**Background**

A rehabilitation laboratory studies walking after spinal cord injury. It needs a powered walking exoskeleton for both legs, in which researchers can change how each joint behaves. The wearer cannot drive the legs, but has strong arms, balances on two forearm crutches and starts each step by hand. Use is indoors and dry: level floors, a treadmill, rising from a stool.

**Goals**

- Carry a wearer of 85 kg and 1.8 m.
- Power hip abduction, hip flexion, knee and ankle on both legs. Peak torque is 102 N m, and 69 N m at the knee; speed is 180 deg/s, and 360 deg/s at the knee. Continuous torque is 50 N m, and 31 N m at the knee.
- Ranges: abduction 15 degrees each way; hip 95 flexion, 20 extension; knee 0 to 100; ankle 30 toes up, 35 toes down.
- The hip gives 5 degrees each way when turning. The foot settles on a side slope of 10 degrees.
- Measure torque at every powered joint to within 1 N m, and stay gentle at foot strike.
- Walk for one hour from 47 V nominal.
- Last one million strides per leg.

**Constraints**

- At most 45 kg with shoes and crutches.
- At most 700 mm wide at the hips, standing straight, crutches excluded.
- Fit thighs of 420 to 450 mm and shanks of 430 to 460 mm, joint to joint, within 5 mm.
- Each lower leg comes off within two minutes for fitting and transport.
- One push of a button removes drive power from all joints.
- The wearer's own size 44 trainers are used and may be cut.
- Two machines a year, built by a small precision machine shop. It has no moulds or dies, and one fitter assembles with hand tools.

# The design

## What the legs ask of the drives

**1. One motor size for all eight joints.** At peak torque and speed a hip or ankle needs 102 × 3.14 = 320 W, a knee 69 × 6.28 = 433 W. A flat 520 W outrunner, 87 mm across, covers both before gear losses. With 100:1 gearing, 180 deg/s is 3,000 rpm; with 50:1 at the knee, 360 deg/s is also 3,000 rpm. A 100:1 knee would run at 6,000 rpm, where back-EMF takes 35 of the 47 V.

The motor gives 60/(2π × 170) = 0.056 N m/A. The servo drive's 40 A peak makes 2.25 N m, against 1.02 N m (hip, ankle) and 1.38 N m (knee) before gear losses. Its continuous 20 A makes 1.12 N m, against 0.50 and 0.62. With gear losses a knee motor takes up to 33 A at its peak, or 33 × 0.056 × 314 = 580 W. That is over its 520 W, so such peaks must stay short.

**2. A spring in series measures the torque.** Motor current hides gear friction, and a stiff load cell passes foot strike into the gear teeth. A disc spring of 1,500 N m/rad twists 102/1,500 = 0.068 rad, or 3.9 degrees. Two 20-bit encoder rings read it; one count is 6 × 10⁻⁶ rad, or 0.009 N m. The spring is hardened, shot-peened 42CrMo4 with three waved arms. Its stress at peak is estimated at 770 MPa.

**3. The gear reaches through the output bearing.** The gear cup is 51.5 mm across and the crossed roller bearing's bore is 70 mm, so they nest. Stacked end to end, each unit would be 12 mm thicker and the hips 24 mm wider. The core is 98 mm across and 70 mm thick. Its electronics box lies beside it, on the leg units along the limb.

## Keeping the hips narrow

**4. The abduction drives sit behind the pelvis.** Their fore-aft axes lie 90 mm from the middle, and their output faces 160 mm behind the hip axis. Outboard of the hip units, their diameters would take the width from 596 to 596 + 2 × 98 = 792 mm.

**5. Hip rotation and foot inversion are passive.** Four more drives of about 1.6 kg would bring the machine to 45.3 kg, over the limit. Rotation runs on two 8 mm pins in the abduction housing, with a centring spring and stops at 8 degrees. Inversion has a friction screw and 12 degrees each way. Set screws can lock both.

**6. Yoke, side arm and hip plate carry the leg forward.** The yoke is steel for stiffness in little depth; the others are 7075. Six M6 screws join arm and plate. At 14 kN each, friction 0.2 and radii that sum to 93 mm, they grip with 260 N m. The hip drive asks for 102, and all 125 kg on one leg for 1.23 × 76 = 93 more.

**7. Trunk.** A milled 7075 member joins the two abduction drives. An S355 spine, 56 × 15 mm, carries backpack and harness. Both hips at peak bend it with 204 N m: 204,000/(31 × 15²/6) = 175 MPa at a row of holes, half its yield. If all 85 kg also hang in the harness, 0.83 × 138 = 115 N m come on top; that makes 274 MPa, against a yield of 355.

## Legs that fit and come apart

**8. Lapped bars, not telescopic tubes.** A clamped tube can slip under reversing torque. Each lap has four M4 screws and two 5 mm dowels, 29 mm apart: 102/0.029 = 3.5 kN a dowel, or 180 MPa of shear in hardened steel. A short length piece is exchanged in 10 mm steps. On the shank, push rod and crank cover change with it.

**9. The ankle drive sits below the knee.** At the ankle its mass would lie 830 mm from the hip instead of 508, with 2.7 times the swing inertia. A 41 mm crank, a push rod and an equal lever carry its torque down. At both ends of travel the effective arm is 41 × cos 39.5° = 31.6 mm, so the rod carries 3.2 kN. The rod ends are rated 12.9 kN, and the 12 mm rod buckles near 18 kN, or near 15 kN at the longest shank.

**10. The shank hooks on.** A hook hangs on a 10 mm pin and a toggle latch draws a tongue into a vee. Knee torque loads the latch with 69/0.11 = 630 N, against 3 kN. A bolted joint would take longer to undo.

**11. The foot bracket passes outside the shoe.** Its stirrup runs through the sole of the wearer's own trainer, under an 8 mm footplate. The two reach 16 mm deep into a sole drawn 28 mm thick, so the real pair has to be measured. Ankle torque twists the 62 × 8 mm stirrup with 84 MPa. All 125 kg, 51 mm beside the 6 mm upright, bend that with 63,000/(62 × 6²/6) = 169 MPa. 7075 yields near 500; fatigue belongs to the life test. Clevis, upright and stirrup are one piece, so no bolted joint between them has to carry that torque.

## Power, leads and stopping

**12. One power lead and one bus lead a leg, from box to box.** Separate runs would take three pairs past each hip. Every box holds a servo drive and a node board, and a screwed clamp keeps lead pull off the sockets. Free loops cross the joints.

**13. Two packs.** A 13S3P pack (47 V, 9 Ah) feeds the motors and a 25 V pack the electronics, so control survives a stop. The stop button disables all drives and opens the motor contactor. A resistor takes braking energy. A button on the right crutch's grip is there to start each step, and the PC to run the researchers' program for each joint; the software for both is still to be written.

## Making two a year

- **Milled 7075:** housings, bars, hip plates, pelvis member. No mould is needed; inside corners have cutter radii.
- **Milled or turned 42CrMo4:** yoke, ankle lever, knee and crank flanges, pins, springs.
- **Turned, running seats in one chucking:** motor plate, bearing sleeve and encoder disc.
- **Laser-cut, some bent:** backpack plates, stop bracket, spine, footplates.
- **Nylon powder prints:** covers, with 1.8 mm walls on the electronics boxes; the display's cover is printed in clear resin.
- **Cut fabric:** harness, straps, pads.
- **Bought:** motors, gears, bearings, encoders, servo drives, PC, packs, latches, rod ends, buckles, crutches.

## Assembly and service

1. Put bearing and ring nut on the sleeve and lower it into the housing; add spring, hub nut, grease cup, flexspline and read heads.
2. Lower the motor group on to the flexspline; add rotor, base plate and stops. Pin the yokes to the abduction units now, because the rear boxes will cover their upper pins. Then add electronics, cover and output flange.
3. Bolt side arms and hip plates to the yokes, and the abduction units to the pelvis member on its spine.
4. Build the thighs between hip and knee units.
5. Build the shanks and feet; hook them on and latch them.
6. Add harness, backpack and leads; sweep every joint.

To remove a shank, slacken the plug clamp at the ankle box, pull its two plugs, free the leads from the strap on the shank's cuff rod, open the latch and unhook. Check the lap screws' tightness at each service: their fatigue life depends on preload.

## Check against the brief

The model below still lacks the longer length pieces, stronger abduction bearings, second stop button, longer spine with an eye for an overhead line, stop guards and thicker pin bosses. All of these hold up its release.

| Target | Verdict |
|---|---|
| 85 kg wearer | To be tested. All 125 kg on one leg tilts a hip bearing with an estimated 190 N m, against about 340. The abduction bearing, 181 mm behind the hip axis, gets 1.23 × 181 = 223 N m, and 325 with the hip's peak torque. That leaves too little, so a stronger bearing there has to be worked out before release. A hard fall on one hip may exceed the limit; the overhead line must prevent it |
| Torque and speed | Met by motor and servo drive for each joint alone; heating of motor and gear to be tested |
| Powered ranges | Met with hip rotation centred: abduction 20 each way; hip 108/23; knee 111 flexion, 4 extension; ankle 36/43 |
| Passive ranges | Met: inversion 12, rotation 8 with the leg near upright. At 15 degrees of abduction and 5 inward, the side arm's edge lies 90 + 104.5 × cos 15° − 70 × sin 15° = 173 mm from the middle, and the pelvis pad beside it reaches 170; so narrow a gap must be tried on the wearer. At 20 degrees the side arm meets the belt after 2 to 3 degrees inward |
| Torque within 1 N m | Resolution 0.009 N m; accuracy to be tested, as is how gently the springs take foot strike |
| One hour at 47 V | To be tested; 9 Ah allows 9 A on average |
| One million strides | To be tested, springs and laps first |
| 45 kg | Met, 38.9 kg; a spine longer by some 340 mm adds 2.2 |
| 700 mm | Met: 596 mm over the caps, about 610 with leads |
| Leg lengths | Missed: the pieces drawn are 92 mm long and give 405 and 425 mm. Pieces of 112, 122 and 132 mm would give thighs of 425, 435 and 445 mm, and pieces of 102, 112 and 122 mm shanks of 435, 445 and 455 mm, so that no wearer in either range is more than 5 mm off. Push rods, crank covers and leads have to be worked out with them |
| Shank off in two minutes | To be tested; one screw needs a key |
| One stop button | Met: it drops the enable line of all drives and the motor contactor. It sits on the backpack, so a helper must press it; a stop for the wearer is missed. A second one, in series, must go on a crutch grip for the wearer's thumb. Its two latching contacts, a guard against a chance push and its lead have to be worked out |

Weaknesses, all of them open:

- Rising from a stool can ask about 103 N m of a knee that gives 69. The laboratory must be asked whether the wearer's arms may supply the rest; if not, the knee needs a stronger drive.
- All joints at peak torque and speed together would draw 2 × 1,393/47 = 59 A before losses, more than the 40 A main fuse should carry. Control must share the power, by a rule that has yet to be worked out.
- There are no brakes, so a stop leaves the wearer on the crutches. The spine must reach up past the backpack, which moves back to clear it, and end in an eye for an overhead line that catches wearer and machine at every use; spine and harness have to be worked out for the catch.
- The end stops have no buffer; software must slow the joints. A stop has room for 12 × 2.7 × 3 mm of rubber, far too little for a leg of about 4 kg m², which brings ½ × 4 × 3.14² = 20 J. So the drives must get a speed limit near the ends, which nothing sets yet and which research programs must not be able to lift. It must fall so that half the peak torque can always halt the joint: at the hip over the last 20/51 = 0.39 rad, or 22 degrees. After a push of the stop button no drive brakes the leg, so the stops still need a test at full speed. At hip and knee they are open pinch points, over which printed guards must go; their shape has to be worked out to clear hip plate and shank through the whole travel.
- The push-rod pins' press fits have little reserve at peak torque and need testing. Crank and lever must get thicker bosses for a longer grip, worked out from the rod's 3.2 kN. The crank's can only grow inward, so the push rod moves toward the calf, and the room for its cover there must be checked.

design.py (build123d, millimetres) builds the pieces and their assembly, and ends with product, the parts list, where each made piece names the folder of its shop programs. Its other words: bodies: what moves as one, the first standing still; joins: how the copies of a body hold; joints: a tree, each at 0 in the pose drawn; stops: copies that meet at the end of a range; loops: pins that close a linkage; couples: gears, screws, belts and cables; springs: their two ends; cables: drawn only; order: each copy with the way it comes from, and how far; show: about six seconds of the product at work; beside: lies by the product; yearly: how many are made in a year; spec: the ratings, loads, sizes and flows of such a product; drives: what moves each axis; tools: tool points with their payload; balances: it walks, flies, swims or balances. Part 1 of 5:

FILE: design.py
"""Symbitron lower limb exoskeleton: eight series elastic actuators, two passive joints a leg, backpack, harness and crutches."""

import math
from collections import defaultdict
from contextlib import contextmanager
from functools import cache

from build123d import *


# ---------------------------------------------------------------- skeleton
# Leg pieces are drawn for the right leg: x forward, y up, z outward.
HIP_Z, ABDUCTION_OUT, ABDUCTION_BACK, HIP_OUT = 929.3, 90, 160, 228
THIGH, KNEE_IN, SHANK, ANKLE_UNIT_DROP = 405, 45, 425, 103
ANKLE_IN, INVERSION_DROP, LEG_IN = 18.5, 26, 85.5
RANGES = {"abduction": (-20, 20), "rotation": (-8, 8), "hip": (-23, 108), "knee": (-4, 111), "ankle": (-43, 36), "inversion": (-12, 12)}
STANCE = {"right": {"abduction": -4.4, "hip": 15, "knee": 6}, "left": {"abduction": 0.8, "hip": 1, "knee": 12}}

# ---------------------------------------------------------------- actuator: z runs from the output face to the cap
UNIT_R, UNIT_H, PORT_ANGLE = 49, 70, 60
FLANGE_T, FLANGE_BORE, FLANGE_PCD, FLANGE_SCREWS = 3, 52, 64, 12
FLANGE_DOWELS, FLANGE_DOWEL_D, FLANGE_DOWEL_L, FLANGE_DOWEL_Z = (15, 165), 3, 24, -3  # set unevenly, so that the stop ears go on one way only
PLATE_Z, PLATE_T, PLATE_PCD = 3.5, 2.5, 93
HOUSING_Z, HOUSING_TOP, CAP_Z = PLATE_Z + PLATE_T, 37, 39
CAP_BORE, CAP_ROOF, CAP_SCREW_Z, CAP_SCREW_ANGLES = 95.6, 1.6, 42, (30, 150, 210, 330)
ROLLER_BORE, ROLLER_D, ROLLER_W, ROLLER_Z = 70, 86, 8, 17  # crossed roller bearing CRBS 708
LAND_D, SHOULDER_BORE, SHOULDER_T, PRESSER_BORE, PRESSER_GAP = 73.5, 82.5, 3, 80, 0.2  # the gap takes up the tolerance of the outer ring's width
RING_NUT_D, RING_NUT_T, RING_NUT_PITCH, SLEEVE_BORE, SLEEVE_THREAD = 80, 3, 0.75, 57, 4  # M70 x 0.75
BOLT_PCD, BOLT_COUNT, BOLT_Z, BOLT_DOWELS, BOLT_DOWEL_D, BOLT_DOWEL_L, BOLT_DOWEL_Z = 91, 12, 41.5, (0, 180, 240, 300), 2.5, 12, 32
LUG_W, LUG_R, LUG_TOP, NOTCH_W = 37, 60.5, 26.25, 18
STOP_R, STOP_ANGLE, STOP_D, STOP_H, STOP_SPIGOT, STOP_SUNK = 55.4, 11.5, 12, 3.2, 8, 5
EAR_R, EAR_TOP, EAR_FOOT, EAR_ROOT, STOP_SPARE = 58.5, 15, 26, 4.8, 1  # the ears cradle the two stops, a degree past the range
HEAD_X, HEAD_Y, HEAD_T = 5, 54, 3.5
SPRING_D, SPRING_ROOM, ARMS_W, TAB_LAND, TAB_D = 84, 88, 9.5, 0.5, (58, 70)
HUB_D, HUB_BORE, HUB_PCD, HUB_Z, HUB_TOP, HUB_RECESS = 32, 16, 24, 7, 12, 34
SPIRAL_ARMS, SPIRAL_SLOT, SPRING_TWIST = 3, 2.5, 4  # 1500 N m/rad; 4 degrees and 770 MPa at 102 N m
INNER_SLOT = [(17.4, -108), (20, -95), (20.1, -87), (20.1, -60), (20.7, -33), (25, -16), (32, -8), (36.9, -3), (37.2, 9), (39, 27), (38.1, 45), (36.4, 63), (34.2, 75)]  # radius, angle
OUTER_SLOT = [(25, -16), (28.7, 15), (27.8, 37), (26.7, 60), (26.3, 83), (28.3, 94), (32, 97), (37.7, 94), (44, 100)]
ARM_PASS = [(28, 94.5), (36, 96.5), (36, 115.5), (28, 109)]  # where an arm passes between two tabs
RING_BORE, RING_D, RING_W, RING_Z, DISC_RELIEF = 72, 78, 3, (26.5, 30), 0.8  # the relief keeps the disc clear of the output's ring
GREASE_BORE, GREASE_WALL, SEAL_D, SEAL_CORD, SEAL_Z, SEAL_W, SEAL_DEPTH = 53.5, 1, 73.5, 1.5, 35, 2, 1.3  # O-ring 73 x 1.5, squeezed 13%
GEAR_L, GEAR_REACH, GEAR_BOSS, BOSS_D, GEAR_D, GEAR_W, GEAR_PCD, CUP_D = 33.5, 21.5, 5.4, 31.6, 70, 7.5, 62, 51.5  # strain wave set size 20, long cup
ARMS_Z, GEAR_Z = FLANGE_T + TAB_LAND, HUB_TOP + GREASE_WALL
ARMS_TOP, SPLINE_Z, ROLLER_TOP = ARMS_Z + ARMS_W, GEAR_Z + GEAR_REACH, ROLLER_Z + ROLLER_W
SLEEVE_Z, GEAR_TOP, BALL_Z, WAVE_Z = ARMS_TOP + TAB_LAND, SPLINE_Z + GEAR_W, GEAR_Z + GEAR_L, 36.8
DECK_Z, DECK_RISE, STATOR_Z, STATOR_PCD, MOTOR_HUB_D, MOTOR_HUB_TOP = 45, 1.5, 52, 33, 26, 57.5
SHAFT_D, SHAFT_FLAT, SHAFT_Z, SHAFT_TOP, SHAFT_THREAD, BALL_D, BALL_W = 10, 4, 38.6, 65, 7.5, 19, 5  # bearings 6800
CLIP_GROOVE_D, CLIP_GROOVE_W, FACE_SEAL_D, FACE_SEAL_DEPTH = 19.6, 1.1, 55.2, 0.8  # snap ring SB 19; O-ring 53 x 1
ROTOR_Z, ROTOR_D, ROTOR_PCD, MAGNET_D, MAGNET_H, SENSOR_D = 62, 87, 19, 6, 2.5, 20
LEAD_W, LEAD_Z, GUIDE_W, GUIDE_T, GUIDE_GROOVE = 11, 40.5, 12, 2.2, (6, 1.2)

# electronics box: y runs toward the sockets from the middle of the box
BOX_W, BOX_L, BOX_X, BOX_Y, BOX_FOOT, WALL, SKIRT_GAP = 55, 100, 21.5, 105, 14, 1.8, 0.2
DRIVE_HOLES = [(x, y) for x in (-15.5, 15.5) for y in (-30, 20)]
COVER_HOLES, SPARE_HOLES, END_HOLES, END_HOLE_Z = [(21, 43.5), (21, -43), (-21, -43)], [(4, 36), (7, 2)], (-9, 9), 11
BLOCK_SIZE, BLOCK_HOLES = (34, 10, 8), (-13, 4)  # behind the end wall, for the plug clamp's screws
GRIP_W, GRIP_T, GRIP_Z, GRIP_SLIT, GRIP_SCREW_X, GRIP_NUT_Z = 42, 8, (7.5, 42.5), 1.2, 17, 10  # the plug clamp
SIDE_SCREW_Y, SIDE_SCREW_Z = 27, (11, 22)
NODE_Z, BOARD_T, POWER_Z, BUS_Z, BUS_X = 27, 1.6, 34, 21, 7.5
POWER_PLUG, BUS_PLUG = (23, 9, 1.5), (11.6, 9, 2.5)  # width, height, corner radius
LEG_HOLE, POWER_LEGS, BUS_LEGS = 1.2, [(x, y) for x in (-11.4, 11.4) for y in (37, 44)], [(x, y) for x in (-14.2, 14.2) for y in (37, 44)]  # the sockets' soldered legs
NODE_OUTLINE = [(-24.5, -35), (24.5, -35), (24.5, 36), (17, 39), (17, 46), (-17, 46), (-17, 39), (-24.5, 36)]
DRIVE_PIN_D, DRIVE_PINS = 2, {"VM": (-7.5, 21), "GND": (7.5, 21), "U": (-3.5, -16.3), "V": (0, -16.3), "W": (3.5, -16.3)}
NODE_PLUGS = {"motor encoder": (-14.5, -19.5), "read heads": (14.5, -19), "lamps": (15, 8.5), "insole": (-13.5, 29.5)}
LEG_ROOF = [(40, 70), (56, 70), (78, 52.5), (122, 52), (172, 44)]
HIP_ROOF = [(40, 70), (56, 70), (78, 66.5), (122, 64), (172, 55)]
LAMP_Y, LAMP_Z = (122, 107), 44
PANEL_AT, PANEL_SIZE, PANEL_DEPTH, PANEL_HOLE_D, PANEL_PITCH = (119, 49), (30, 14), 3, 4, 6.5  # sunk into the rear wall of a hip cover
REAR_BOX_AT, REAR_BOX_H, REAR_RECESS = (8, 100), 58, (36, 103, 47)
REAR_BOX = [(-63.5, -25), (-40, -25), (-16, 40), (-16, 72.5), (58, 72.5), (58, 127.5), (-42, 127.5), (-63.5, 80)]  # the inner corner slants, so that the two boxes stay apart at full abduction

# ---------------------------------------------------------------- links
BAR_W, BAR_X, BAR_TOP, LAP_FROM, LAP_TO = 24, -19.5, 34, 56, 100
LAP_T, LAP_ROOT, LAP_GAP, LAP_BEVEL, LAP_SUNK, LAP_THREAD = 22, 4, 0.2, 6, 4.4, 12.5  # each half of a lap, and the radius at its root
LAP_HOLES, LAP_DOWELS, LAP_DOWEL_D, LAP_DOWEL_L = [(x, y) for x in (-5.75, 5.75) for y in (71, 89)], (65.5, 94.5), 5, 24
LAP_Z, LAP_TOP, LAP_STEP = HOUSING_Z + LAP_T, HOUSING_Z + 2 * LAP_T, LAP_TO + LAP_ROOT
LENGTH_SPAN = 204  # from a unit's axis to its image in the length piece: the shortest size, each further one is 10 longer
THIGH_SLANT, SHANK_SLANT, TRUSS_AT, TRUSS_BAY, TRUSS_DEPTH = (112, 253), (LENGTH_SPAN - 52, LENGTH_SPAN + 58), (22, 84, 106, 128), 38, 18
ANKLE_DROP, FORK_W, FORK_DEPTH = SHANK - ANKLE_UNIT_DROP, 26, 36
HOOK_AT, HOOK_R, HOOK_PIN_D, HOOK_HEAD_D, HOOK_BOSS_Z, HOOK_LEAD_IN = (-50, 35.5), 10.5, 10, 15, -9, 1.5  # between the sweeps of the thigh bar and the crank
HOOK_SEAT, HOOK_OPENS, HOOK_LIP, HOOK_BACK, SIDE_PLAY = 5.5, 230, 4, 80, 0.1  # a J-slot: its floor runs level for 3 past the pin's centre, then downward
SEAT_X, VEE, TONGUE_Y, TONGUE_LEAD_IN = 56, [(56, 66), (46, 60), (37, 66)], 71.5, 1
CHEEK, CHEEK_T, CHEEK_HOLES = [(56, 26), (56, 80), (48, 80), (30, 48), (44, 26)], 4, [(50, 37), (42, 51)]
LATCH_Z, LATCH_HOLES, KEEPER_Y, KEEPER_HOLES = 20, (20, 32), 86, (-5, 5)
BRACKET_X, BRACKET_W, BRACKET_Z, BRACKET_SEAT, BRACKET_HOLES = 49, 18, (-25, -4), -14, [(50, 42), (50, 54), (38, 53)]
CRANK, BALL_END_W, ROD_Z, ROD_D, ROD_END_L, ROD_GAP, ROD_THREAD = 41, 8, -10.5, 12, 42, 29, 16  # rod ends ISO 12240-4 E 8
CRANK_BOSS_D, TAIL_BOSS_D, ROD_PIN_D, ROD_PIN_OVER, ROD_PIN_ROOT = 19, 21, 12, 0.02, 0.3  # a thick seat in steel, whose grip outlasts the rod's prying
ROD_PIN_HEAD, ROD_PIN_END, E_CLIP = (13.5, 1.5), 1.5, (6, 12, 0.7)  # DIN 6799 clip: groove, outside, thickness
CRANK_COVER_HOLES, CRANK_COVER_Z, CRANK_COVER_R, CRANK_COVER_WALL = (80, LENGTH_SPAN - 80), -20, 63.5, 1.5
PIN_D, BUSH_D, AXLE_D, AXLE_BUSH_D, BUSH_FLANGE = 8, 10, 12, 14, 1  # ISO 8734 dowels in ISO 3547 flanged bushes
END_PLAY = 0.3  # of a bushed hinge in its fork, more than the widths of fork, eye and both flanges scatter
DOWEL_OVER, REAM_UNDER = 0.01, 0.02  # m6 pins, pressed into holes that are reamed under size
LEVER_T, LEVER_R, TAIL_T, KNUCKLE_X, KNUCKLE_L, KNUCKLE_W, KNUCKLE_H = 14, 11, 8, 11, 38, 16, 20
CLEVIS_L, CLEVIS_IN, CLEVIS_OUT, INVERSION_LOCKS = 62, 19, 12, (-5.5, 5.5)  # lock screws
UPRIGHT_T, STIRRUP_T, STIRRUP_IN, STIRRUP_ROOT, STIRRUP_DROP = 6, 8, 89, 6.2, 74  # the upright stands outside the shoe
FOOTPLATE_T, SOLE_T, FOOT_HOLES = 8, 28, [(x, y) for x in (-24, 24) for y in (-14, 14)]
FOOTPRINT = [(-70, 0), (-62, -21), (-40, -29), (0, -29), (35, -30.5), (75, -38), (115, -43), (158, -29), (186, 4), (166, 37), (120, 46), (75, 42), (30, 40), (-35, 33), (-62, 21)]
# height above the sole, heel, toe, half width at heel and ball, length of toe cap
SHOE_ROWS = [(0, -80, 212, 46, 55, 5), (14, -81, 211, 46.5, 56, 5), (28, -80, 196, 46, 54, 10), (42, -78, 142, 45, 46, 16), (56, -76, 84, 43, 38, 12), (68, -75, 50, 41, 32, 7)]
LACES = [(66, 62.5), (80, 57), (94, 52.5), (108, 48.5), (122, 45.5)]

# hip
PIVOT_Z = (HOUSING_Z + HOUSING_TOP) / 2
TRUNNION_R, TRUNNION_DEPTH, PULL_THREAD, LOCK_OUT, PAD_R = 58, 9, (5, 8), 16, 49.5  # ISO 8735 dowels, tapped for a puller
GUARD_X, GUARD_Z = 6.5, 7  # a screwed washer under the yoke laps over the lower dowel
DOG_AT, DOG_W, DOG_R, DOG_ROOT, DOG_ROOM, YOKE_FACE = 18, 6, 59, 4.2, 20, 53  # two stop dogs that swing in pockets of the yoke
DOG_POCKET = (DOG_W + 6.4, DOG_R + 0.6)  # width and floor
CENTRING_R, CENTRING_D, CENTRING_L, CENTRING_FREE, CENTRING_WIRE, PRONG_W = 59, 12, 20, 22.5, 1.5, 5  # 1.5 N m at rest, 6 N m at the stop
YOKE_T, YOKE_TOP, YOKE_END, YOKE_COVER_FROM, YOKE_COVER_HOLES = 28, 70, 112, 26, [(39, 60), (80, 7), (46, -43)]
YOKE_OVAL = (40, 16, 5)  # length, width and depth of the pocket in the sloping underside, which is blind
ARM_H, ARM_T, ARM_LAP, ARM_COVER_HOLES = 76, 26, (-100, -52), [(-104, -24), (-104, 24)]
ARM_CLIP_X, ARM_CLIP_Z, ARM_CLIP_TURN = -105.5, -7, 30  # on the top edge, for the leads of the hip's loop
ARM_Y, CORNER_X = YOKE_TOP - ARM_H / 2, -ABDUCTION_BACK - PIVOT_Z
CORNER_M8, CORNER_M5 = [(0, -10), (0, 10)], [(x, y) for x in (-6.5, 6.5) for y in (-31, 31)]
ARM_HOLES = [(x, y) for x, low in ((-91, -28), (-76, -17), (-61, -17)) for y in (low, 0)]
HIP_PLATE_TOP = 42  # the plate's inner half passes under the pelvis pad at the abduction stop
ARM_RELIEF_AT, ARM_RELIEF_R, ARM_LIP_T = (-82, 24), 8.5, 5  # the side arm's front corners are relieved on the inside for the pelvis belt
MOUNT_T, MOUNT_POCKET, MOUNT_PILOT, WINDOW_FROM = 10, 78, 1.5, 24

# cuffs: rod length across, rod ahead of the leg axis, shell radius, shell height, strap width, straight behind the bends
CUFF_ROD_D, CUFF_ROD_BEND, CUFF_FLAT, CUFF_T, CUFF_PAD_T, STRAP_T, CUFF_LAP = 12, 18, 34, 3, 3, 2, 20
CUFFS = {"Thigh": {"across": 175, "ahead": 98, "radius": 63, "height": 50, "strap": 64, "straight": 26}, "Shank": {"across": 130, "ahead": 76, "radius": 39, "height": 40, "strap": 38, "straight": 36}}
CUFF_ROD_FLATS, CUFF_ROD_RUN_OUT, CUFF_ROD_THREAD = 9, 4, 10.5  # across the flats of a rod's end, and the radius in which they end
TAPE_T, STRAP_TAIL, STRAP_BAR_ANGLE = 1, 10, 25
STRAP_BAR_W, STRAP_BAR_T, STRAP_BAR_EDGE, STRAP_BAR_HOLES = 14, 5, 2, {64: 15, 38: 12}  # screws to either side, by the strap's width
THIGH_CUFF_DROP, THIGH_CUFF_IN, SHANK_CUFF_Y, SHANK_CUFF_Z, SHANK_CUFF_IN = 168, 118, 5, -14.5, 82
CLAMP_BASE, CLAMP_H, CLAMP_W, CLAMP_SLIT, CLAMP_SCREW_X, CLAMP_HOLES = 16, 22, 28, 1.5, 10.5, [(y, z) for y in (-6.5, 6.5) for z in (-9, 9)]

# ---------------------------------------------------------------- trunk: y up, z to the rear, from the middle between the hips
PELVIS_T, SPINE_T, SPINE_W, SPINE_ENDS, SHEET_T, PACK_T = 14, 15, 56, (-40, 285), 3, 4
PELVIS_HOLES = [(-7, 25), (7, 25), (-12, -25), (12, -25)]
SPINE_X, SPINE_ROWS, BACK_ROWS, LUMBAR_ROWS = 14, range(60, 271, 30), (210, 270), (60, 210, 270)
SPINE_Z = ABDUCTION_BACK - PELVIS_T - SPINE_T
LUMBAR_Z, LUMBAR_W, LUMBAR_ENDS = SPINE_Z - PACK_T, 170, (50, 425)
PACK_Y, PACK_W, PACK_FOOT_W, PACK_LOWER, PACK_UPPER, PACK_LEAN, PACK_BEND = 150, 240, 170, 140, 325, 5, 5
MID_GAP, MID_UPPER, PC_GAP, BOARD_GAP, DISPLAY_GAP = 40, 150, 50, 50, 25
LOW_POSTS, MID_POSTS, PC_POSTS = [(-70, 16), (0, 10), (70, 16)], [(x, y) for x in (-105, 105) for y in (22, 135)], [(12, 141), (50, 15)]
BOARD_Y, BOARD_SIZE, BOARD_POSTS = 282, (180, 76), [(x, y) for x in (-82, 82) for y in (-12, 31)]
BOARD_HOLE, NODE_HOLE, LEG_PEG_X, LEG_PEG_Y, FUSE_PEG = 4.3, 2.7, 81.4, 5.7, (-57, 12)  # pegs of the Mega-Fit headers and of the main fuse's holder
BOARD_PLUGS = {"legs": -27, "motor pack": 10, "logic pack": -40, "stop": 50, "PC": (-10, -28), "splitter": (-26, -28), "brake": (30, -30), "cut-out": (51, -33), "display": (0, 26)}  # along the edge, or on the face
SHELF_Y, SHELF_FLANGE, SHELF_DEPTH, SHELF_HOLES, ANGLE_HOLE, ANGLE_BEND = (165, 241), 20, 50, (-100, 0, 100), 7, 4
CELL_PITCH, CELL_L, CELL_Z, CELL_HOLES = 18.4, 68, 7, (-46, 46)  # 18650 cells
CLINCH_HOLE, LEAD_CLIP_AT, LEAD_CLIP_ARM, LEAD_CLIP_T = 5.4, (112, 80), 12, 0.8
STOP_AT, STOP_BRACKET_W, STOP_HOLE, STOP_OUT = (104, 322), 32, 22.3, 25  # IEC 60947-5-1 panel hole
BRAKE_AT, BRAKE_SIZE, BRAKE_HOLES, BRAKE_FOOT = (30, 70), (40, 90, 20), (-51, 51), 2  # between back plate and middle plate
PC_Y, PC_HOLES, SPLITTER_Y, SPLITTER_HOLES = 78, (-47.5, 47.5), 108, (-40, 40)
DISPLAY_RIM, DISPLAY_TOP, DISPLAY_H, DISPLAY_Y, DISPLAY_HOLES = (216, 124), (116, 62), 26, -8, (-26, 26)
BELT_Y, BELT_W, BELT_FRONT, PAD_T, PAD_W, BUCKLE_W, BUCKLE_BAR = 120, 38, 98, 5, 70, 46, 4
BAND_Y, BAND_W, CHEST_Y, CHEST_W, BAND_T, BAND_FRONT = (180, 240), 50, 320, 44, 5, 92
BAND_PLATE, BAND_PLATE_T, SLEEVE_D, SLEEVE_L, BACK_PAD_W = (46, 42), 2.5, 8, {STRAP_T: 1.5, BAND_T: 4}, 50  # sleeves by the band's thickness
SHOULDER_X, SHOULDER_Y, LEG_STRAP_X, LEG_STRAP_TILT, TAIL_X = 58, 398, 92, 16.5, 88

# ---------------------------------------------------------------- crutches: tip on the floor, lean to the side and forward, turn of the grip
CRUTCH_D, GRIP_H, FOREARM_L, FOREARM_TILT, BUTTON_BOX_H, BUTTON_BOX = 22, 900, 215, 8, 635, (54, 112)
CRUTCHES = {"right": ((-488, -95), 9, -4, -4), "left": ((382, -130), -4, -9, 12)}
BUTTON_BOX_HOLES, BUTTON_BOX_DEPTH = [(x, y) for x in (-20, 20) for y in (-49, 49)], (30, 15)

POWER_LEAD, BUS_LEAD, PHASE_WIRE, THIGH_STRAP_AT, SHANK_STRAP_AT = 8, 5.5, 2.4, 45, 27
WASHER_D, WASHER_T, LOCK_NUT_T = 15, 1, 4  # ISO 7093 M5, ISO 4035 M8
PITCH = {2: 0.4, 2.5: 0.45, 3: 0.5, 4: 0.7, 5: 0.8, 6: 1, 8: 1.25}
CLEARANCE = {2: 2.4, 2.5: 2.9, 3: 3.4, 4: 4.5, 5: 5.5, 6: 6.6, 8: 9}
UP, DOWN, FRONT, REAR, OUT, IN = (0, 1, 0), (0, -1, 0), (1, 0, 0), (-1, 0, 0), (0, 0, 1), (0, 0, -1)
ON_PLANE = (Align.CENTER, Align.CENTER, Align.MIN)
FROM_CORNER = (Align.MIN, Align.MIN, Align.MIN)


# ================================================================ drawing aids
def sin(angle):
    return math.sin(math.radians(angle))


def cos(angle):
    return math.cos(math.radians(angle))


def pressed(d):
    """The reamed hole that grips a pin; thin pins take half the undersize."""
    return round(d - REAM_UNDER / (2 if d < 6 else 1), 2)


def slipped(d):
    return round(d + DOWEL_OVER + 0.02, 2)


def polar(radius, angle):
    return radius * cos(angle), radius * sin(angle)


def at(x, y, z, facing=OUT):
    """A place on a face; holes go in and screws point against `facing`."""
    return Plane((x, y, z), z_dir=facing).location


def circle_of(pcd, count, z, facing=OUT, start=0):
    return [at(*polar(pcd / 2, start + 360 * k / count), z, facing) for k in range(count)]


def outline(points, mode=Mode.ADD):
    """A polygon in the open sketch, whichever way its corners are listed."""
    turn = sum(a[0] * b[1] - a[1] * b[0] for a, b in zip(points, [*points[1:], points[0]]))
    return Polygon(*(points if turn > 0 else points[::-1]), align=None, mode=mode)


def corners(sketch, inside):
    """The inside or the outside corners of a sketch."""
    found = []
    for face in sketch.sketch_local.faces():
        for vertex in face.vertices():
            point = vertex.center()
            ways = [e % 0 if (e @ 0 - point).length < 1e-4 else -(e % 1) for e in face.edges() if min((e @ 0 - point).length, (e @ 1 - point).length) < 1e-4]
            if len(ways) == 2 and (ways[0] + ways[1]).length > 0.05 and face.is_inside(point + (ways[0] + ways[1]).normalized() * 0.2) != inside:
                found.append(vertex)
    return found


def broken(profile):
    """A lathe profile of (r, z); a third number chamfers that corner."""
    points = []
    for k, corner in enumerate(profile):
        here = Vector(*corner[:2])
        beside = [Vector(*profile[i % len(profile)][:2]) for i in (k - 1, k + 1)]
        points += [here + (other - here).normalized() * corner[2] for other in beside] if len(corner) > 2 else [here]
    return [(p.X, p.Y) for p in points]


def turned(profile, mode=Mode.ADD):
    """Revolves a lathe profile about z in the open part."""
    with BuildSketch(Plane.XZ) as section:
        outline(broken(profile))
    return revolve(section.sketch, Axis.Z, mode=mode)


def block(x, y, z, mode=Mode.ADD):
    """A box between two values on each axis, in the open part."""
    with Locations((x[0], y[0], z[0])):
        Box(x[1] - x[0], y[1] - y[0], z[1] - z[0], align=FROM_CORNER, mode=mode)


@cache
def lathe_part(*profile):
    with BuildPart() as piece:
        turned(profile)
    return piece.part


def holes(places, d, depth):
    with Locations(*places):
        add(lathe_part((0, 0), (d / 2, 0), (d / 2, -depth), (0, -depth)), mode=Mode.SUBTRACT)


def tapped(places, d, depth):
    """Blind threads, with the tap drill's run-out and point."""
    core, drilled = (d - PITCH[d]) / 2, depth + 2 * PITCH[d]
    with Locations(*places):
        add(lathe_part((0, 0), (d / 2, 0), (d / 2, -depth), (core, -depth), (core, -drilled), (0, -drilled - core * 0.36)), mode=Mode.SUBTRACT)


def countersunk(places, d, depth, hole=None, rise=0):
    """Clearance holes for ISO 10642 heads; in a hollow face the cone rises past the head."""
    r, head = (hole or CLEARANCE[d]) / 2, 1.12 * d
    with Locations(*places):
        add(lathe_part((0, rise), (head + rise, rise), (r, r - head), (r, -depth), (0, -depth)), mode=Mode.SUBTRACT)


def counterbored(places, d, depth, head, sunk):
    holes(places, head, sunk)
    holes(places, CLEARANCE[d], depth)


def mirrored(piece):
    with BuildPart() as other:
        add(piece)
        mirror(about=Plane.YZ, mode=Mode.REPLACE)
    return other.part


def k_factor(radius, t):
    return 0.38 if radius <= t else 0.43 if radius <= 3 * t else 0.5


def flats(t, bends):
    """For bends of (straight before it, angle, inside radius) along y: where each flat starts in the blank, and where it comes to lie."""
    found = [(0, Location())]
    for straight, angle, radius in bends:
        start, place = found[-1]
        allowance = math.radians(abs(angle)) * (radius + k_factor(radius, t) * t)
        axis = Pos(0, start + straight, t + radius if angle > 0 else -radius)
        found.append((start + straight + allowance, place * axis * Rot(angle, 0, 0) * axis.inverse() * Pos(0, -allowance, 0)))
    return found


def folded(blank, t, bends, both_ways=False):
    """A blank of thickness t, bent; both_ways repeats the bends on the far side of y = 0."""
    sheet, laid, far, solids = Solid.extrude(blank.face(), (0, 0, t)), flats(t, bends), 2000, []
    for (start, place), (straight, angle, radius) in zip(laid, [*bends, (far, 0, 0)]):
        flat = sheet & Solid.make_box(far, straight, far, Plane((-far / 2, start, -1)))
        solids += [solid.moved(place) for solid in flat.solids()]
        if angle:
            hinge = Axis((0, start + straight, t + radius if angle > 0 else -radius), (math.copysign(1, angle), 0, 0))
            solids.append(Solid.revolve(flat.faces().sort_by(Axis.Y)[-1], abs(angle), hinge).moved(place))
    with BuildPart() as piece:
        add(solids)
        if both_ways:
            mirror(about=Plane.XZ)
    return piece.part


# places that a piece and its screws share; the actuator's core has its cable port on +y
CORE_TURN, ANKLE_CORE_TURN = Rot(0, 0, PORT_ANGLE - 90), Rot(0, 0, -PORT_ANGLE - 90)
LEG_BOX, REAR_BOX_PLACE = Pos(BOX_X, BOX_Y), Pos(*REAR_BOX_AT) * Rot(0, 0, -90)
BOLTS = circle_of(BOLT_PCD, BOLT_COUNT, BOLT_Z, start=180 / BOLT_COUNT)
BOLT_PINS = [polar(BOLT_PCD / 2, angle) for angle in BOLT_DOWELS]
FLANGE_PINS = [polar(FLANGE_PCD / 2, angle) for angle in FLANGE_DOWELS]
PLATE_SCREWS = circle_of(PLATE_PCD, 4, PLATE_Z, IN, 45)
STOPS = [at(*polar(STOP_R, 90 + way * STOP_ANGLE), PLATE_Z, IN) for way in (1, -1)]
CAP_SCREWS = [at(*polar(UNIT_R, a), CAP_SCREW_Z, (*polar(1, a), 0)) for a in CAP_SCREW_ANGLES]
GEAR_SCREWS = circle_of(GEAR_PCD, 16, SPLINE_Z, IN)
HUB_SCREWS = circle_of(HUB_PCD, 8, GEAR_Z + GEAR_BOSS, start=22.5)
COVER_SCREWS = [at(x, y, PLATE_Z, IN) for x, y in COVER_HOLES]
BLOCK_Y = BOX_L / 2 - WALL - BLOCK_SIZE[1] / 2
BLOCK_SCREWS = [at(x, BLOCK_Y, PLATE_Z, IN) for x in BLOCK_HOLES]
SIDE_SCREWS = [at(BOX_X + BOX_W / 2, SIDE_SCREW_Y, z, FRONT) for z in SIDE_SCREW_Z]
LAMPS = [at(BOX_X + BOX_W / 2 - WALL, y, LAMP_Z, FRONT) for y in LAMP_Y]
KNEE_COVER_PCD, KNEE_COVER_TURN, HIP_FLANGE_TURN, CRANK_SCREW_TURN = 84, -75, sum(RANGES["hip"]) / 2 - PORT_ANGLE - 90, -180 / FLANGE_SCREWS
LAP_PINS = [(0, y) for y in LAP_DOWELS]
SIDE_VIEW = Plane((0, 0, 0), x_dir=OUT, z_dir=REAR)  # sketches of (z, y)


# ================================================================ actuator
def housing_barrel(lug_turn, way=0):
    """The barrel that all gear housings share, with the lug for read heads and stops. Under a leg box, upward (1) or downward (-1), the lug runs on to the cover's side wall."""
    side = BOX_X + BOX_W / 2 - WALL - SKIRT_GAP
    with Locations((0, 0, HOUSING_Z)):
        Cylinder(UNIT_R, HOUSING_TOP - HOUSING_Z, align=ON_PLANE, rotation=(0, 0, 200))
    with BuildSketch(Plane.XY.offset(HOUSING_Z)) as lug:
        with Locations(lug_turn * Pos(0, LUG_R - 15)):
            RectangleRounded(LUG_W, 30, 6)
        if way:
            outline([(side, 0), (side, way * (LUG_R - side * cos(PORT_ANGLE)) / sin(PORT_ANGLE)), polar(LUG_R, way * PORT_ANGLE), (0, 0)])
    extrude(lug.sketch, LUG_TOP - HOUSING_Z)
    if way:
        tapped([at(side, way * SIDE_SCREW_Y, z, FRONT) for z in SIDE_SCREW_Z], 2.5, 7)


def blend_into_barrel(piece, radius):
    """Rounds the upright corners where something stands out from the barrel."""
    upright = [e for e in piece.edges().filter_by(Axis.Z) if abs(math.hypot(e.center().X, e.center().Y) - UNIT_R) < 1e-4]
    fillet([e for e in upright if any(piece.part.is_inside(e.center().rotate(Axis.Z, a) + Vector(e.center().X, e.center().Y) * 0.002) for a in (-1, 1))], radius)


def housing_bores(turn):
    """The spring's room, the shoulder for the bearing's outer ring, and one bore for that ring and the motor plate."""
    turned([(0, HOUSING_Z), (SPRING_ROOM / 2 + 0.3, HOUSING_Z), (SPRING_ROOM / 2, HOUSING_Z + 0.3), (SPRING_ROOM / 2, ROLLER_Z - SHOULDER_T), (SHOULDER_BORE / 2, ROLLER_Z - SHOULDER_T), (SHOULDER_BORE / 2, ROLLER_Z),
            (ROLLER_D / 2, ROLLER_Z), (ROLLER_D / 2, HOUSING_TOP - 0.3), (ROLLER_D / 2 + 0.3, HOUSING_TOP), (0, HOUSING_TOP)], Mode.SUBTRACT)
    with Locations(turn):
        block((-NOTCH_W / 2, NOTCH_W / 2), (0, UNIT_R + 1), (LUG_TOP, HOUSING_TOP), Mode.SUBTRACT)
    tapped([turn * p * Pos(0, 0, HOUSING_TOP - BOLT_Z) for p in BOLTS], 2.5, 8.5)
    holes([turn * at(x, y, HOUSING_TOP) for x, y in BOLT_PINS], slipped(BOLT_DOWEL_D), HOUSING_TOP - BOLT_DOWEL_Z + 1)
    tapped([turn * p * Pos(0, 0, -PLATE_T) for p in PLATE_SCREWS], 2, 4.5)
    holes([turn * p * Pos(0, 0, -PLATE_T) for p in STOPS], STOP_SPIGOT, STOP_SUNK + 0.6)
    tapped([turn * p * Pos(0, 0, -PLATE_T - STOP_SUNK - 0.6) for p in STOPS], 4, 10)
    tapped([turn * at(x, HEAD_Y, LUG_TOP) for x in (-HEAD_X, HEAD_X)], 2.5, 6.5)


def lap_places(points, z, start=0, way=1, x=0):
    """The screws or dowels of a lap, counted along y from a unit's axis; way is 1 upward, -1 downward."""
    return [at(x + across, start + way * along, z) for across, along in points]


def tongue_holes(z, start, way, x=0):
    """Blind threads and tight dowel holes in the inner half of a lap, whose face lies at z."""
    tapped(lap_places(LAP_HOLES, z, start, way, x), 4, LAP_THREAD)
    holes(lap_places(LAP_PINS, z, start, way, x), pressed(LAP_DOWEL_D), LAP_T)


def strap_holes(z, start, way):
    """Counterbores and sliding dowel holes in the outer half of a lap, whose back lies at z."""
    counterbored(lap_places(LAP_HOLES, z, start, way), 4, LAP_T, 7.5, LAP_SUNK)
    holes(lap_places(LAP_PINS, z, start, way), slipped(LAP_DOWEL_D), LAP_T)


def link_mount(way):
    """The shoulder and tongue that the thigh bar or a length piece laps onto."""
    with BuildSketch(SIDE_VIEW.offset(-BAR_X)) as side:
        outline([(z, way * y) for z, y in ((HOUSING_Z, 20), (BAR_TOP, 20), (BAR_TOP, LAP_FROM), (LAP_Z, LAP_FROM), (LAP_Z, LAP_TO), (HOUSING_Z, LAP_TO))])
        fillet(corners(side, inside=True), LAP_ROOT)
    extrude(side.sketch, BAR_W / 2, both=True)
    tongue_holes(LAP_Z, 0, way, BAR_X)


@cache
def make_leg_housing_a():
    with BuildPart() as housing:
        housing_barrel(CORE_TURN, 1)
        link_mount(1)
        blend_into_barrel(housing, 3.2)
        housing_bores(CORE_TURN)
    return housing.part


HOOK_BEND = (HOOK_AT[0] - HOOK_SEAT, HOOK_AT[1])


@cache
def make_ankle_housing_r():
    """With the hook that hangs on the knee's pin, and the vee seat that the latch draws tight."""
    with BuildPart() as housing:
        housing_barrel(ANKLE_CORE_TURN, -1)
        link_mount(-1)
        with BuildSketch(Plane.XY.offset(HOUSING_Z)) as seat:
            outline([(30, 6), (SEAT_X, 6), *VEE, (34, 63.5), (20, 40)])
            fillet(corners(seat, inside=True), 3.2)
            fillet(corners(seat, inside=False), 1)
        extrude(amount=BAR_TOP - HOUSING_Z)
        slot, mouth = HOOK_PIN_D + 0.1, Pos(*HOOK_BEND) * Rot(0, 0, HOOK_OPENS)
        with BuildSketch(Plane.XY.offset(HOUSING_Z)):
            with BuildLine():
                nose = CenterArc(HOOK_BEND, HOOK_R, HOOK_BACK, HOOK_OPENS - 90 - HOOK_BACK)
                jaw = [(mouth * Pos(*point)).position for point in ((HOOK_LIP, -HOOK_R), (HOOK_LIP, 0), (HOOK_LIP + 2, slot / 2), (HOOK_LIP + 11, 25))]
                Polyline(nose @ 1, *jaw, (0, 0), nose @ 0 - (nose % 0) * 40, nose @ 0)
            make_face()
            with Locations((HOOK_AT[0] - HOOK_SEAT / 2, HOOK_AT[1])):
                SlotCenterToCenter(HOOK_SEAT, slot, mode=Mode.SUBTRACT)
            with Locations(mouth * Pos(HOOK_R / 2, 0)):
                SlotCenterToCenter(HOOK_R, slot, mode=Mode.SUBTRACT)
        extrude(amount=BAR_TOP - HOUSING_Z)
        blend_into_barrel(housing, 3.2)
        housing_bores(ANKLE_CORE_TURN)
        tapped([at(SEAT_X, y, LATCH_Z, FRONT) for y in LATCH_HOLES], 4, 6)
        tapped([at(x, y, HOUSING_Z, IN) for x, y in BRACKET_HOLES], 6, 12)
        tapped([at(x, y, BAR_TOP) for x, y in CHEEK_HOLES], 4, 9)
        tapped([at(BAR_X, -CRANK_COVER_HOLES[0], HOUSING_Z, IN)], 4, 9.5)
    return housing.part


@cache
def make_cheek_plate_r():
    """With the cuff bracket it keeps the knee's post in the vee sideways."""
    with BuildPart() as cheek:
        with BuildSketch(Plane.XY.offset(BAR_TOP)) as plan:
            outline(CHEEK)
            fillet(plan.vertices(), 2)
        extrude(amount=CHEEK_T)
        countersunk([at(x, y, BAR_TOP + CHEEK_T) for x, y in CHEEK_HOLES], 4, CHEEK_T)
    return cheek.part


def dog_flank(radius):
    """Half a dog's thickness: at the end of the range its flank lies flat on the pocket's wall, square to the motion."""
    return (DOG_ROOM / 2 - radius * sin(RANGES["rotation"][1])) / cos(RANGES["rotation"][1])


@cache
def make_abduction_housing():
    """With the trunnions of the hip rotation on x, and its stop dogs and spring prongs on -y."""
    with BuildPart() as housing:
        housing_barrel(Location())
        with BuildSketch(Plane.XY.offset(HOUSING_Z)) as plan:
            with Locations((0, -5.5)):
                RectangleRounded(2 * TRUNNION_R, 33, 2)
            with Locations((0, -PAD_R)):
                Rectangle(2 * DOG_AT + DOG_W, PAD_R, align=(Align.CENTER, Align.MIN))
            with Locations((-DOG_AT, -DOG_R), (DOG_AT, -DOG_R)):
                Rectangle(DOG_W, DOG_R, align=(Align.CENTER, Align.MIN))
            with Locations((0, -CENTRING_R + 5)):
                RectangleRounded(PRONG_W, CENTRING_D + 10, 1)
            fillet([v for v in corners(plan, inside=True) if v.Y < -UNIT_R], 3.2)
        extrude(amount=HOUSING_TOP - HOUSING_Z)
        blend_into_barrel(housing, 3.2)
        with BuildSketch(Plane((0, 0, PIVOT_Z), x_dir=UP, z_dir=FRONT), mode=Mode.PRIVATE) as flanks:
            for way in (1, -1):
                outline([(-PAD_R, way * DOG_ROOM), (-PAD_R, way * dog_flank(PAD_R)), (-DOG_R - 1, way * dog_flank(DOG_R + 1)), (-DOG_R - 1, way * DOG_ROOM)])
            fillet(flanks.vertices().group_by(Axis.X)[-1].sort_by(Axis.Y)[1:3], DOG_ROOT)
        for x in (-DOG_AT, DOG_AT):
            extrude(flanks.sketch.moved(Pos(x, 0, 0)), DOG_W, both=True, mode=Mode.SUBTRACT)
        block((-10, 10), (-70, -CENTRING_R + CENTRING_D / 2 + 0.3), (PIVOT_Z - CENTRING_L / 2, PIVOT_Z + CENTRING_L / 2), Mode.SUBTRACT)
        housing_bores(Location())
        for way in (1, -1):
            holes([at(way * TRUNNION_R, 0, PIVOT_Z, (way, 0, 0))], pressed(PIN_D), TRUNNION_DEPTH + 0.6)
            holes([at(way * TRUNNION_R, -LOCK_OUT, PIVOT_Z, (way, 0, 0))], 6.1, 5)
    return housing.part


def base_plate(box_outline, core, box):
    with BuildPart() as plate:
        with BuildSketch(Plane.XY.offset(PLATE_Z)):
            add(box_outline)
            Circle(UNIT_R)
            Circle(SPRING_ROOM / 2, mode=Mode.SUBTRACT)
        extrude(amount=PLATE_T)
        countersunk([core * p for p in PLATE_SCREWS], 2, PLATE_T)
        holes([core * p for p in STOPS], STOP_SPIGOT + 0.3, PLATE_T)
        holes([box * at(x, y, HOUSING_Z) for x, y in DRIVE_HOLES + SPARE_HOLES], 2.5, PLATE_T)
        countersunk([box * p for p in COVER_SCREWS + BLOCK_SCREWS], 2.5, PLATE_T)
    return plate.part


@cache
def leg_box_plan(inset):
    with BuildSketch() as plan:
        x, top = BOX_W / 2 - inset, BOX_Y + BOX_L / 2 - inset
        outline([(BOX_X - x, BOX_FOOT - inset), (BOX_X + x, BOX_FOOT - inset), (BOX_X + x, top), (BOX_X - x, top)])
        fillet(plan.vertices().group_by(Axis.Y)[-1], 5 - inset)
    return plan.sketch


@cache
def rear_box_plan(inset):
    with BuildSketch() as plan:
        outline(REAR_BOX)
        fillet([v for v in corners(plan, inside=False) if math.hypot(v.X, v.Y) > UNIT_R], 5)
        if inset:
            offset(amount=-inset, kind=Kind.INTERSECTION)
    return plan.sketch


@cache
def make_base_plate_a():
    return base_plate(leg_box_plan(WALL + SKIRT_GAP), CORE_TURN, LEG_BOX)


@cache
def make_rear_base_plate_r():
    return base_plate(rear_box_plan(WALL + SKIRT_GAP), Rot(0, 0, 90), REAR_BOX_PLACE)


def cover_features(box):
    """Screw bosses, socket windows and the seat round the barrel, in the open cover."""
    with Locations(box):
        for x, y in COVER_HOLES:
            with Locations((x, y, HOUSING_Z)):
                Cylinder(3.3, 10, align=ON_PLANE)
            block(sorted((x, math.copysign(BOX_W / 2 - 1, x))), (y - 2.5, y + 2.5), (HOUSING_Z, HOUSING_Z + 10))
        block((-13, 13), (BOX_L / 2 - 3, BOX_L / 2 + 1), (POWER_Z - 5, POWER_Z + 5.5), Mode.SUBTRACT)
        block((-BOX_W / 2 - 1, 15), (BOX_L / 2 - 12, BOX_L / 2 + 1), (BUS_Z - 7, BUS_Z + 5.5), Mode.SUBTRACT)
    holes([box * at(x, y, HOUSING_Z, IN) for x, y in COVER_HOLES], 2.1, 10)
    holes([box * at(x, BOX_L / 2, END_HOLE_Z, UP) for x in END_HOLES], CLEARANCE[2.5], WALL)
    Cylinder(UNIT_R + 0.3, 2 * UNIT_H, align=ON_PLANE, mode=Mode.SUBTRACT)


def box_body(roof, inset):
    """The leg box under a roof that is turned about the actuator's axis."""
    with BuildPart() as body:
        with BuildSketch(Plane.XZ):
            with BuildLine():
                ridge = FilletPolyline(*[(r - inset * 0.3, z - inset) for r, z in roof], radius=(8, 18, 80))
                Polyline(ridge @ 0, ((ridge @ 0).X, 0), ((ridge @ 1).X, 0), ridge @ 1)
            make_face()
        revolve(axis=Axis.Z)
        extrude(leg_box_plan(inset).moved(Pos(0, 0, PLATE_Z - inset)), UNIT_H, mode=Mode.INTERSECT)
        fillet([e for e in body.edges() if min((e @ 0).Z, (e @ 1).Z) > 30 and e.center().Y > BOX_FOOT + 0.5 and not leg_box_plan(inset + 0.05).face().is_inside(((e @ 0.5).X, (e @ 0.5).Y, 0))], 3 - inset)
    return body.part


def leg_cover(roof):
    with BuildPart() as cover:
        add(box_body(roof, 0))
        add(box_body(roof, WALL), mode=Mode.SUBTRACT)
        cover_features(LEG_BOX)
        block((-8, -3), (40, UNIT_R + 1.5), (0, BAR_TOP + 0.3), Mode.SUBTRACT)
        block((40, BOX_X + BOX_W / 2 - WALL), (0, BOX_FOOT + 6), (0, LUG_TOP + 0.3), Mode.SUBTRACT)
        countersunk(SIDE_SCREWS + [at(BOX_X - BOX_W / 2, UNIT_R + 15, SIDE_SCREW_Z[1], REAR)], 2.5, WALL)
    return cover.part


@cache
def make_leg_cover_a():
    return leg_cover(LEG_ROOF)


@cache
def make_hip_cover_a():
    with BuildPart() as cover:
        add(leg_cover(HIP_ROOF))
        holes([p * Pos(0, 0, WALL) for p in LAMPS], 5.1, WALL)
        wall = Plane((BOX_X - BOX_W / 2, *PANEL_AT), x_dir=UP, z_dir=FRONT)
        with BuildSketch(wall) as panel:
            RectangleRounded(*PANEL_SIZE, 1.5)
        extrude(offset(panel.sketch, WALL, mode=Mode.PRIVATE), PANEL_DEPTH + WALL, dir=FRONT)
        extrude(panel.sketch, PANEL_DEPTH, dir=FRONT, mode=Mode.SUBTRACT)
        holes([wall.location * Pos(PANEL_PITCH * (k - 1.5), 0, PANEL_DEPTH + WALL) for k in range(4)], PANEL_HOLE_D, WALL)
    return cover.part


def rear_box_body(inset):
    roof = REAR_BOX_H - inset
    with BuildPart() as body:
        with BuildSketch(Plane.XY.offset(PLATE_Z - inset)):
            add(rear_box_plan(inset))
        extrude(amount=REAR_BOX_H - PLATE_Z, dir=OUT)
        with BuildSketch(SIDE_VIEW):
            top = REAR_BOX[5][1] - inset
            outline([(roof - 11 + inset / 2, top + 1), (roof + 1, top + 1), (roof + 1, top - 11 + inset / 2)])
        extrude(amount=100, both=True, mode=Mode.SUBTRACT)
        with BuildSketch(Plane.XZ):
            side = REAR_BOX[0][0] + inset
            outline([(side - 1, roof - 9 + inset / 2), (side - 1, roof + 1), (side + 9 - inset / 2, roof + 1)])
        extrude(amount=150, both=True, mode=Mode.SUBTRACT)
        x, y, z = REAR_RECESS
        block((x - inset, BOX_L), (0, y + inset), (z - inset, REAR_BOX_H), Mode.SUBTRACT)
    return body.part


@cache
def make_rear_cover_r():
    with BuildPart() as cover:
        add(rear_box_body(0))
        add(rear_box_body(WALL), mode=Mode.SUBTRACT)
        x, y = COVER_HOLES[1]
        with Locations(REAR_BOX_PLACE):
            block((x - 3.3, BOX_W / 2 - 1), (y - 3.3, y + 3.3), (HOUSING_Z, REAR_BOX_H - 1))
        cover_features(REAR_BOX_PLACE)
    return cover.part


@cache
def make_clamp_block():
    """Takes the pull of the leads from the plug clamp into the base plate"""
    with BuildPart() as piece:
        with Locations((0, 0, HOUSING_Z)):
            Box(*BLOCK_SIZE, align=ON_PLANE)
        holes([at(x, 0, HOUSING_Z, IN) for x in BLOCK_HOLES], 2.5, BLOCK_SIZE[2])
        holes([at(x, BLOCK_SIZE[1] / 2, END_HOLE_Z, UP) for x in END_HOLES], 2.5, BLOCK_SIZE[1])
    return piece.part

@cache
def make_plug_clamp():
    """Three jaws on one hinge. One screw shuts them on all plugs of a box, so that no lead works on a socket"""
    with BuildPart() as clamp:
        with BuildSketch(Plane.XZ):
            with Locations((0, sum(GRIP_Z) / 2)):
                RectangleRounded(GRIP_W, GRIP_Z[1] - GRIP_Z[0], 1)
            with Locations((0, POWER_Z)):
                RectangleRounded(*POWER_PLUG, mode=Mode.SUBTRACT)
            with Locations((-BUS_X, BUS_Z), (BUS_X, BUS_Z)):
                RectangleRounded(*BUS_PLUG, mode=Mode.SUBTRACT)
            with Locations((-BUS_X, POWER_Z), (-BUS_X, BUS_Z)):
                Rectangle(GRIP_W, GRIP_SLIT, align=(Align.MIN, Align.CENTER), mode=Mode.SUBTRACT)
            round_holes([(x, END_HOLE_Z) for x in END_HOLES], CLEARANCE[2.5])
        extrude(amount=GRIP_T / 2, both=True)
        holes([at(GRIP_SCREW_X, 0, GRIP_Z[1])], CLEARANCE[3], GRIP_Z[1] - GRIP_Z[0])
        block((GRIP_SCREW_X - 3.4, GRIP_W), (-2.9, 2.9), (GRIP_NUT_Z - 0.3, GRIP_NUT_Z + 2.4), Mode.SUBTRACT)
    return clamp.part


def spring_profile(stock=0):
    """The tabs stand proud of the arms on both faces. Stock stands on the faces and the bore that are ground."""
    inner, outer, low, high = TAB_D[0] / 2, TAB_D[1] / 2, FLANGE_T - stock, SLEEVE_Z + stock
    return [(HUB_BORE / 2 - stock, HUB_Z, 0.3 + stock), (HUB_D / 2, HUB_Z), (HUB_D / 2, ARMS_Z), (inner, ARMS_Z), (inner, low), (outer, low), (outer, ARMS_Z), (SPRING_D / 2, ARMS_Z),
            (SPRING_D / 2, ARMS_TOP), (outer, ARMS_TOP), (outer, high), (inner, high), (inner, ARMS_TOP), (HUB_RECESS / 2, ARMS_TOP), (HUB_RECESS / 2, HUB_TOP + stock), (HUB_BORE / 2 - stock, HUB_TOP + stock)]


def spiral(points):
    """The centre line of a slot. Its waves leave each arm thick where it is bent most."""
    return Wire([Edge.make_spline([Vector(*polar(*point)) for point in points])])


@cache
def make_spring():
    """Three arms wind from the hub to the rim and back to the tabs that the flange's screws clamp."""
    with BuildPart() as spring:
        turned(spring_profile())
        with BuildSketch() as relief:
            with PolarLocations(0, SPIRAL_ARMS):
                outline([polar(*point) for point in ARM_PASS])
        for z in (FLANGE_T, ARMS_TOP):
            extrude(relief.sketch.moved(Pos(0, 0, z)), TAB_LAND, dir=OUT, mode=Mode.SUBTRACT)
        for points in (INNER_SLOT, OUTER_SLOT):
            with BuildSketch(Plane.XY.offset(FLANGE_T - 1)) as slots:
                with PolarLocations(0, SPIRAL_ARMS):
                    SlotArc(spiral(points), SPIRAL_SLOT)
            extrude(slots.sketch, SLEEVE_Z, dir=OUT, mode=Mode.SUBTRACT)
        holes([p * Pos(0, 0, -GEAR_BOSS - GREASE_WALL) for p in HUB_SCREWS], 5.3, HUB_TOP - HUB_Z)
        holes(circle_of(FLANGE_PCD, FLANGE_SCREWS, SLEEVE_Z), 3.2, SLEEVE_Z)
        holes([at(x, y, SLEEVE_Z) for x, y in FLANGE_PINS], slipped(FLANGE_DOWEL_D), SLEEVE_Z)
    return spring.part


SLEEVE_PROFILE = [(SLEEVE_BORE / 2, SLEEVE_Z, 0.3), (ROLLER_BORE / 2 - 0.005, SLEEVE_Z, 0.5), (ROLLER_BORE / 2 - 0.005, ROLLER_TOP), (LAND_D / 2, ROLLER_TOP), (LAND_D / 2, RING_Z[0]),
                  (RING_BORE / 2 - 0.02, RING_Z[0]), (RING_BORE / 2 - 0.02, RING_Z[0] + 2, 0.3), (SLEEVE_BORE / 2, RING_Z[0] + 2, 0.3)]


@cache
def make_bearing_sleeve():
    with BuildPart() as sleeve:
        turned(SLEEVE_PROFILE)
        tapped(circle_of(FLANGE_PCD, FLANGE_SCREWS, SLEEVE_Z, IN), 3, 9.5)
        holes([at(x, y, SLEEVE_Z, IN) for x, y in FLANGE_PINS], pressed(FLANGE_DOWEL_D), FLANGE_DOWEL_Z + FLANGE_DOWEL_L - SLEEVE_Z + 1)
    return sleeve.part


def ring_nut_profile(bore=ROLLER_BORE):
    return [(bore / 2, ROLLER_Z - RING_NUT_T), (RING_NUT_D / 2, ROLLER_Z - RING_NUT_T, 0.3), (RING_NUT_D / 2, ROLLER_Z - 0.4), (LAND_D / 2, ROLLER_Z - 0.4), (LAND_D / 2, ROLLER_Z), (bore / 2, ROLLER_Z)]


@cache
def make_ring_nut():
    """Clamps the bearing's inner ring, whatever its width; turned with a pin spanner"""
    with BuildPart() as nut:
        turned(ring_nut_profile())
        holes(circle_of(RING_NUT_D - 4, 4, ROLLER_Z - RING_NUT_T, IN), 2.2, RING_NUT_T)
    return nut.part


DISH_Z = MOUNT_PILOT + 0.5
HUB_NUT_PROFILE = [(0, 1), (HUB_BORE / 2, 1), (HUB_BORE / 2, 0.5), (HUB_D / 2 - 0.3, 0.5, 0.3), (HUB_D / 2 - 0.3, DISH_Z), (FLANGE_BORE / 2 - 0.4, DISH_Z), (FLANGE_BORE / 2 - 0.4, FLANGE_T),
                   (HUB_D / 2 - 0.3, FLANGE_T), (HUB_D / 2 - 0.3, HUB_Z, 0.3), (HUB_BORE / 2 - 0.02, HUB_Z), (HUB_BORE / 2 - 0.02, GEAR_Z + 2, 0.5), (0, GEAR_Z + 2)]


@cache
def make_hub_nut():
    """Takes the flexspline's screws, pilots it in the spring and closes the output face."""
    with BuildPart() as nut:
        turned(HUB_NUT_PROFILE)
        holes(circle_of(HUB_PCD, 8, HUB_Z, start=22.5), 5, HUB_Z)
    return nut.part


SEAL_TOP, RING_TOP = SEAL_Z + SEAL_W, RING_Z[1] + RING_W
GREASE_CUP_PROFILE = [(HUB_BORE / 2, HUB_TOP), (HUB_RECESS / 2 - 0.2, HUB_TOP), (HUB_RECESS / 2 - 0.2, SLEEVE_Z), (GREASE_BORE / 2 + GREASE_WALL, SLEEVE_Z), (GREASE_BORE / 2 + GREASE_WALL, RING_Z[1] - 1),
                      (RING_BORE / 2 - DISC_RELIEF, RING_Z[1] - 1, 0.3), (RING_BORE / 2 - DISC_RELIEF, RING_Z[1]), (RING_BORE / 2 - 0.02, RING_Z[1], 0.3),
                      (RING_BORE / 2 - 0.02, RING_TOP), (SEAL_D / 2, RING_TOP), (SEAL_D / 2, SEAL_TOP + 0.5, 0.6), (GEAR_D / 2 + 0.3, SEAL_TOP + 0.5),
                      (GEAR_D / 2 + 0.3, SPLINE_Z - 0.5), (GEAR_PCD / 2 + 3.3, SPLINE_Z - 0.5), (GEAR_PCD / 2 + 3.3, RING_Z[1] + 0.5), (GREASE_BORE / 2, RING_Z[1] + 0.5), (GREASE_BORE / 2, SLEEVE_Z + GREASE_WALL),
                      (BOSS_D / 2 + 0.2, SLEEVE_Z + GREASE_WALL), (BOSS_D / 2 + 0.2, GEAR_Z), (HUB_BORE / 2, GEAR_Z)]


@cache
def make_encoder_disc():
    """Drawn up into a cup round the flexspline: it keeps the grease in, seats the gear's encoder ring on a shoulder and runs in the motor plate's O-ring"""
    with BuildPart() as cup:
        turned(GREASE_CUP_PROFILE)
        holes([p * Pos(0, 0, -GEAR_BOSS) for p in HUB_SCREWS], 5.3, GREASE_WALL)
    return cup.part


BALL_TOP, PLATE_FOOT, SEAL_BORE = BALL_Z + 2 * BALL_W, HOUSING_TOP + PRESSER_GAP, SEAL_D + 0.3
MOTOR_PLATE_PROFILE = [(PRESSER_BORE / 2, ROLLER_TOP), (ROLLER_D / 2 - 0.01, ROLLER_TOP, 0.5), (ROLLER_D / 2 - 0.01, PLATE_FOOT), (UNIT_R, PLATE_FOOT), (UNIT_R, CAP_Z),
                       (CAP_BORE / 2 - 0.05, CAP_Z), (CAP_BORE / 2 - 0.05, DECK_Z, 0.3), (GEAR_PCD / 2 + 3, DECK_Z), (GEAR_PCD / 2 + 3, DECK_Z + DECK_RISE, 0.3), (20, DECK_Z + DECK_RISE), (20, STATOR_Z, 0.3),
                       (MOTOR_HUB_D / 2 - 0.02, STATOR_Z), (MOTOR_HUB_D / 2 - 0.02, MOTOR_HUB_TOP, 0.5), (BALL_D / 2 - 1, MOTOR_HUB_TOP), (BALL_D / 2 - 1, BALL_TOP), (BALL_D / 2, BALL_TOP), (BALL_D / 2, BALL_Z),
                       (CLIP_GROOVE_D / 2, BALL_Z), (CLIP_GROOVE_D / 2, BALL_Z - CLIP_GROOVE_W), (BALL_D / 2, BALL_Z - CLIP_GROOVE_W), (BALL_D / 2, GEAR_TOP + 0.2, 0.3),
                       (FACE_SEAL_D / 2 - 1.4, GEAR_TOP + 0.2), (FACE_SEAL_D / 2 - 1.4, GEAR_TOP + FACE_SEAL_DEPTH), (FACE_SEAL_D / 2 + 0.1, GEAR_TOP + FACE_SEAL_DEPTH), (FACE_SEAL_D / 2 + 0.1, GEAR_TOP),
                       (GEAR_D / 2, GEAR_TOP), (GEAR_D / 2, SEAL_TOP + 1, 0.3), (SEAL_BORE / 2, SEAL_TOP + 1), (SEAL_BORE / 2, SEAL_TOP), (SEAL_D / 2 + SEAL_DEPTH, SEAL_TOP), (SEAL_D / 2 + SEAL_DEPTH, SEAL_Z),
                       (SEAL_BORE / 2, SEAL_Z), (SEAL_BORE / 2, SEAL_Z - 1), (PRESSER_BORE / 2, SEAL_Z - 1)]
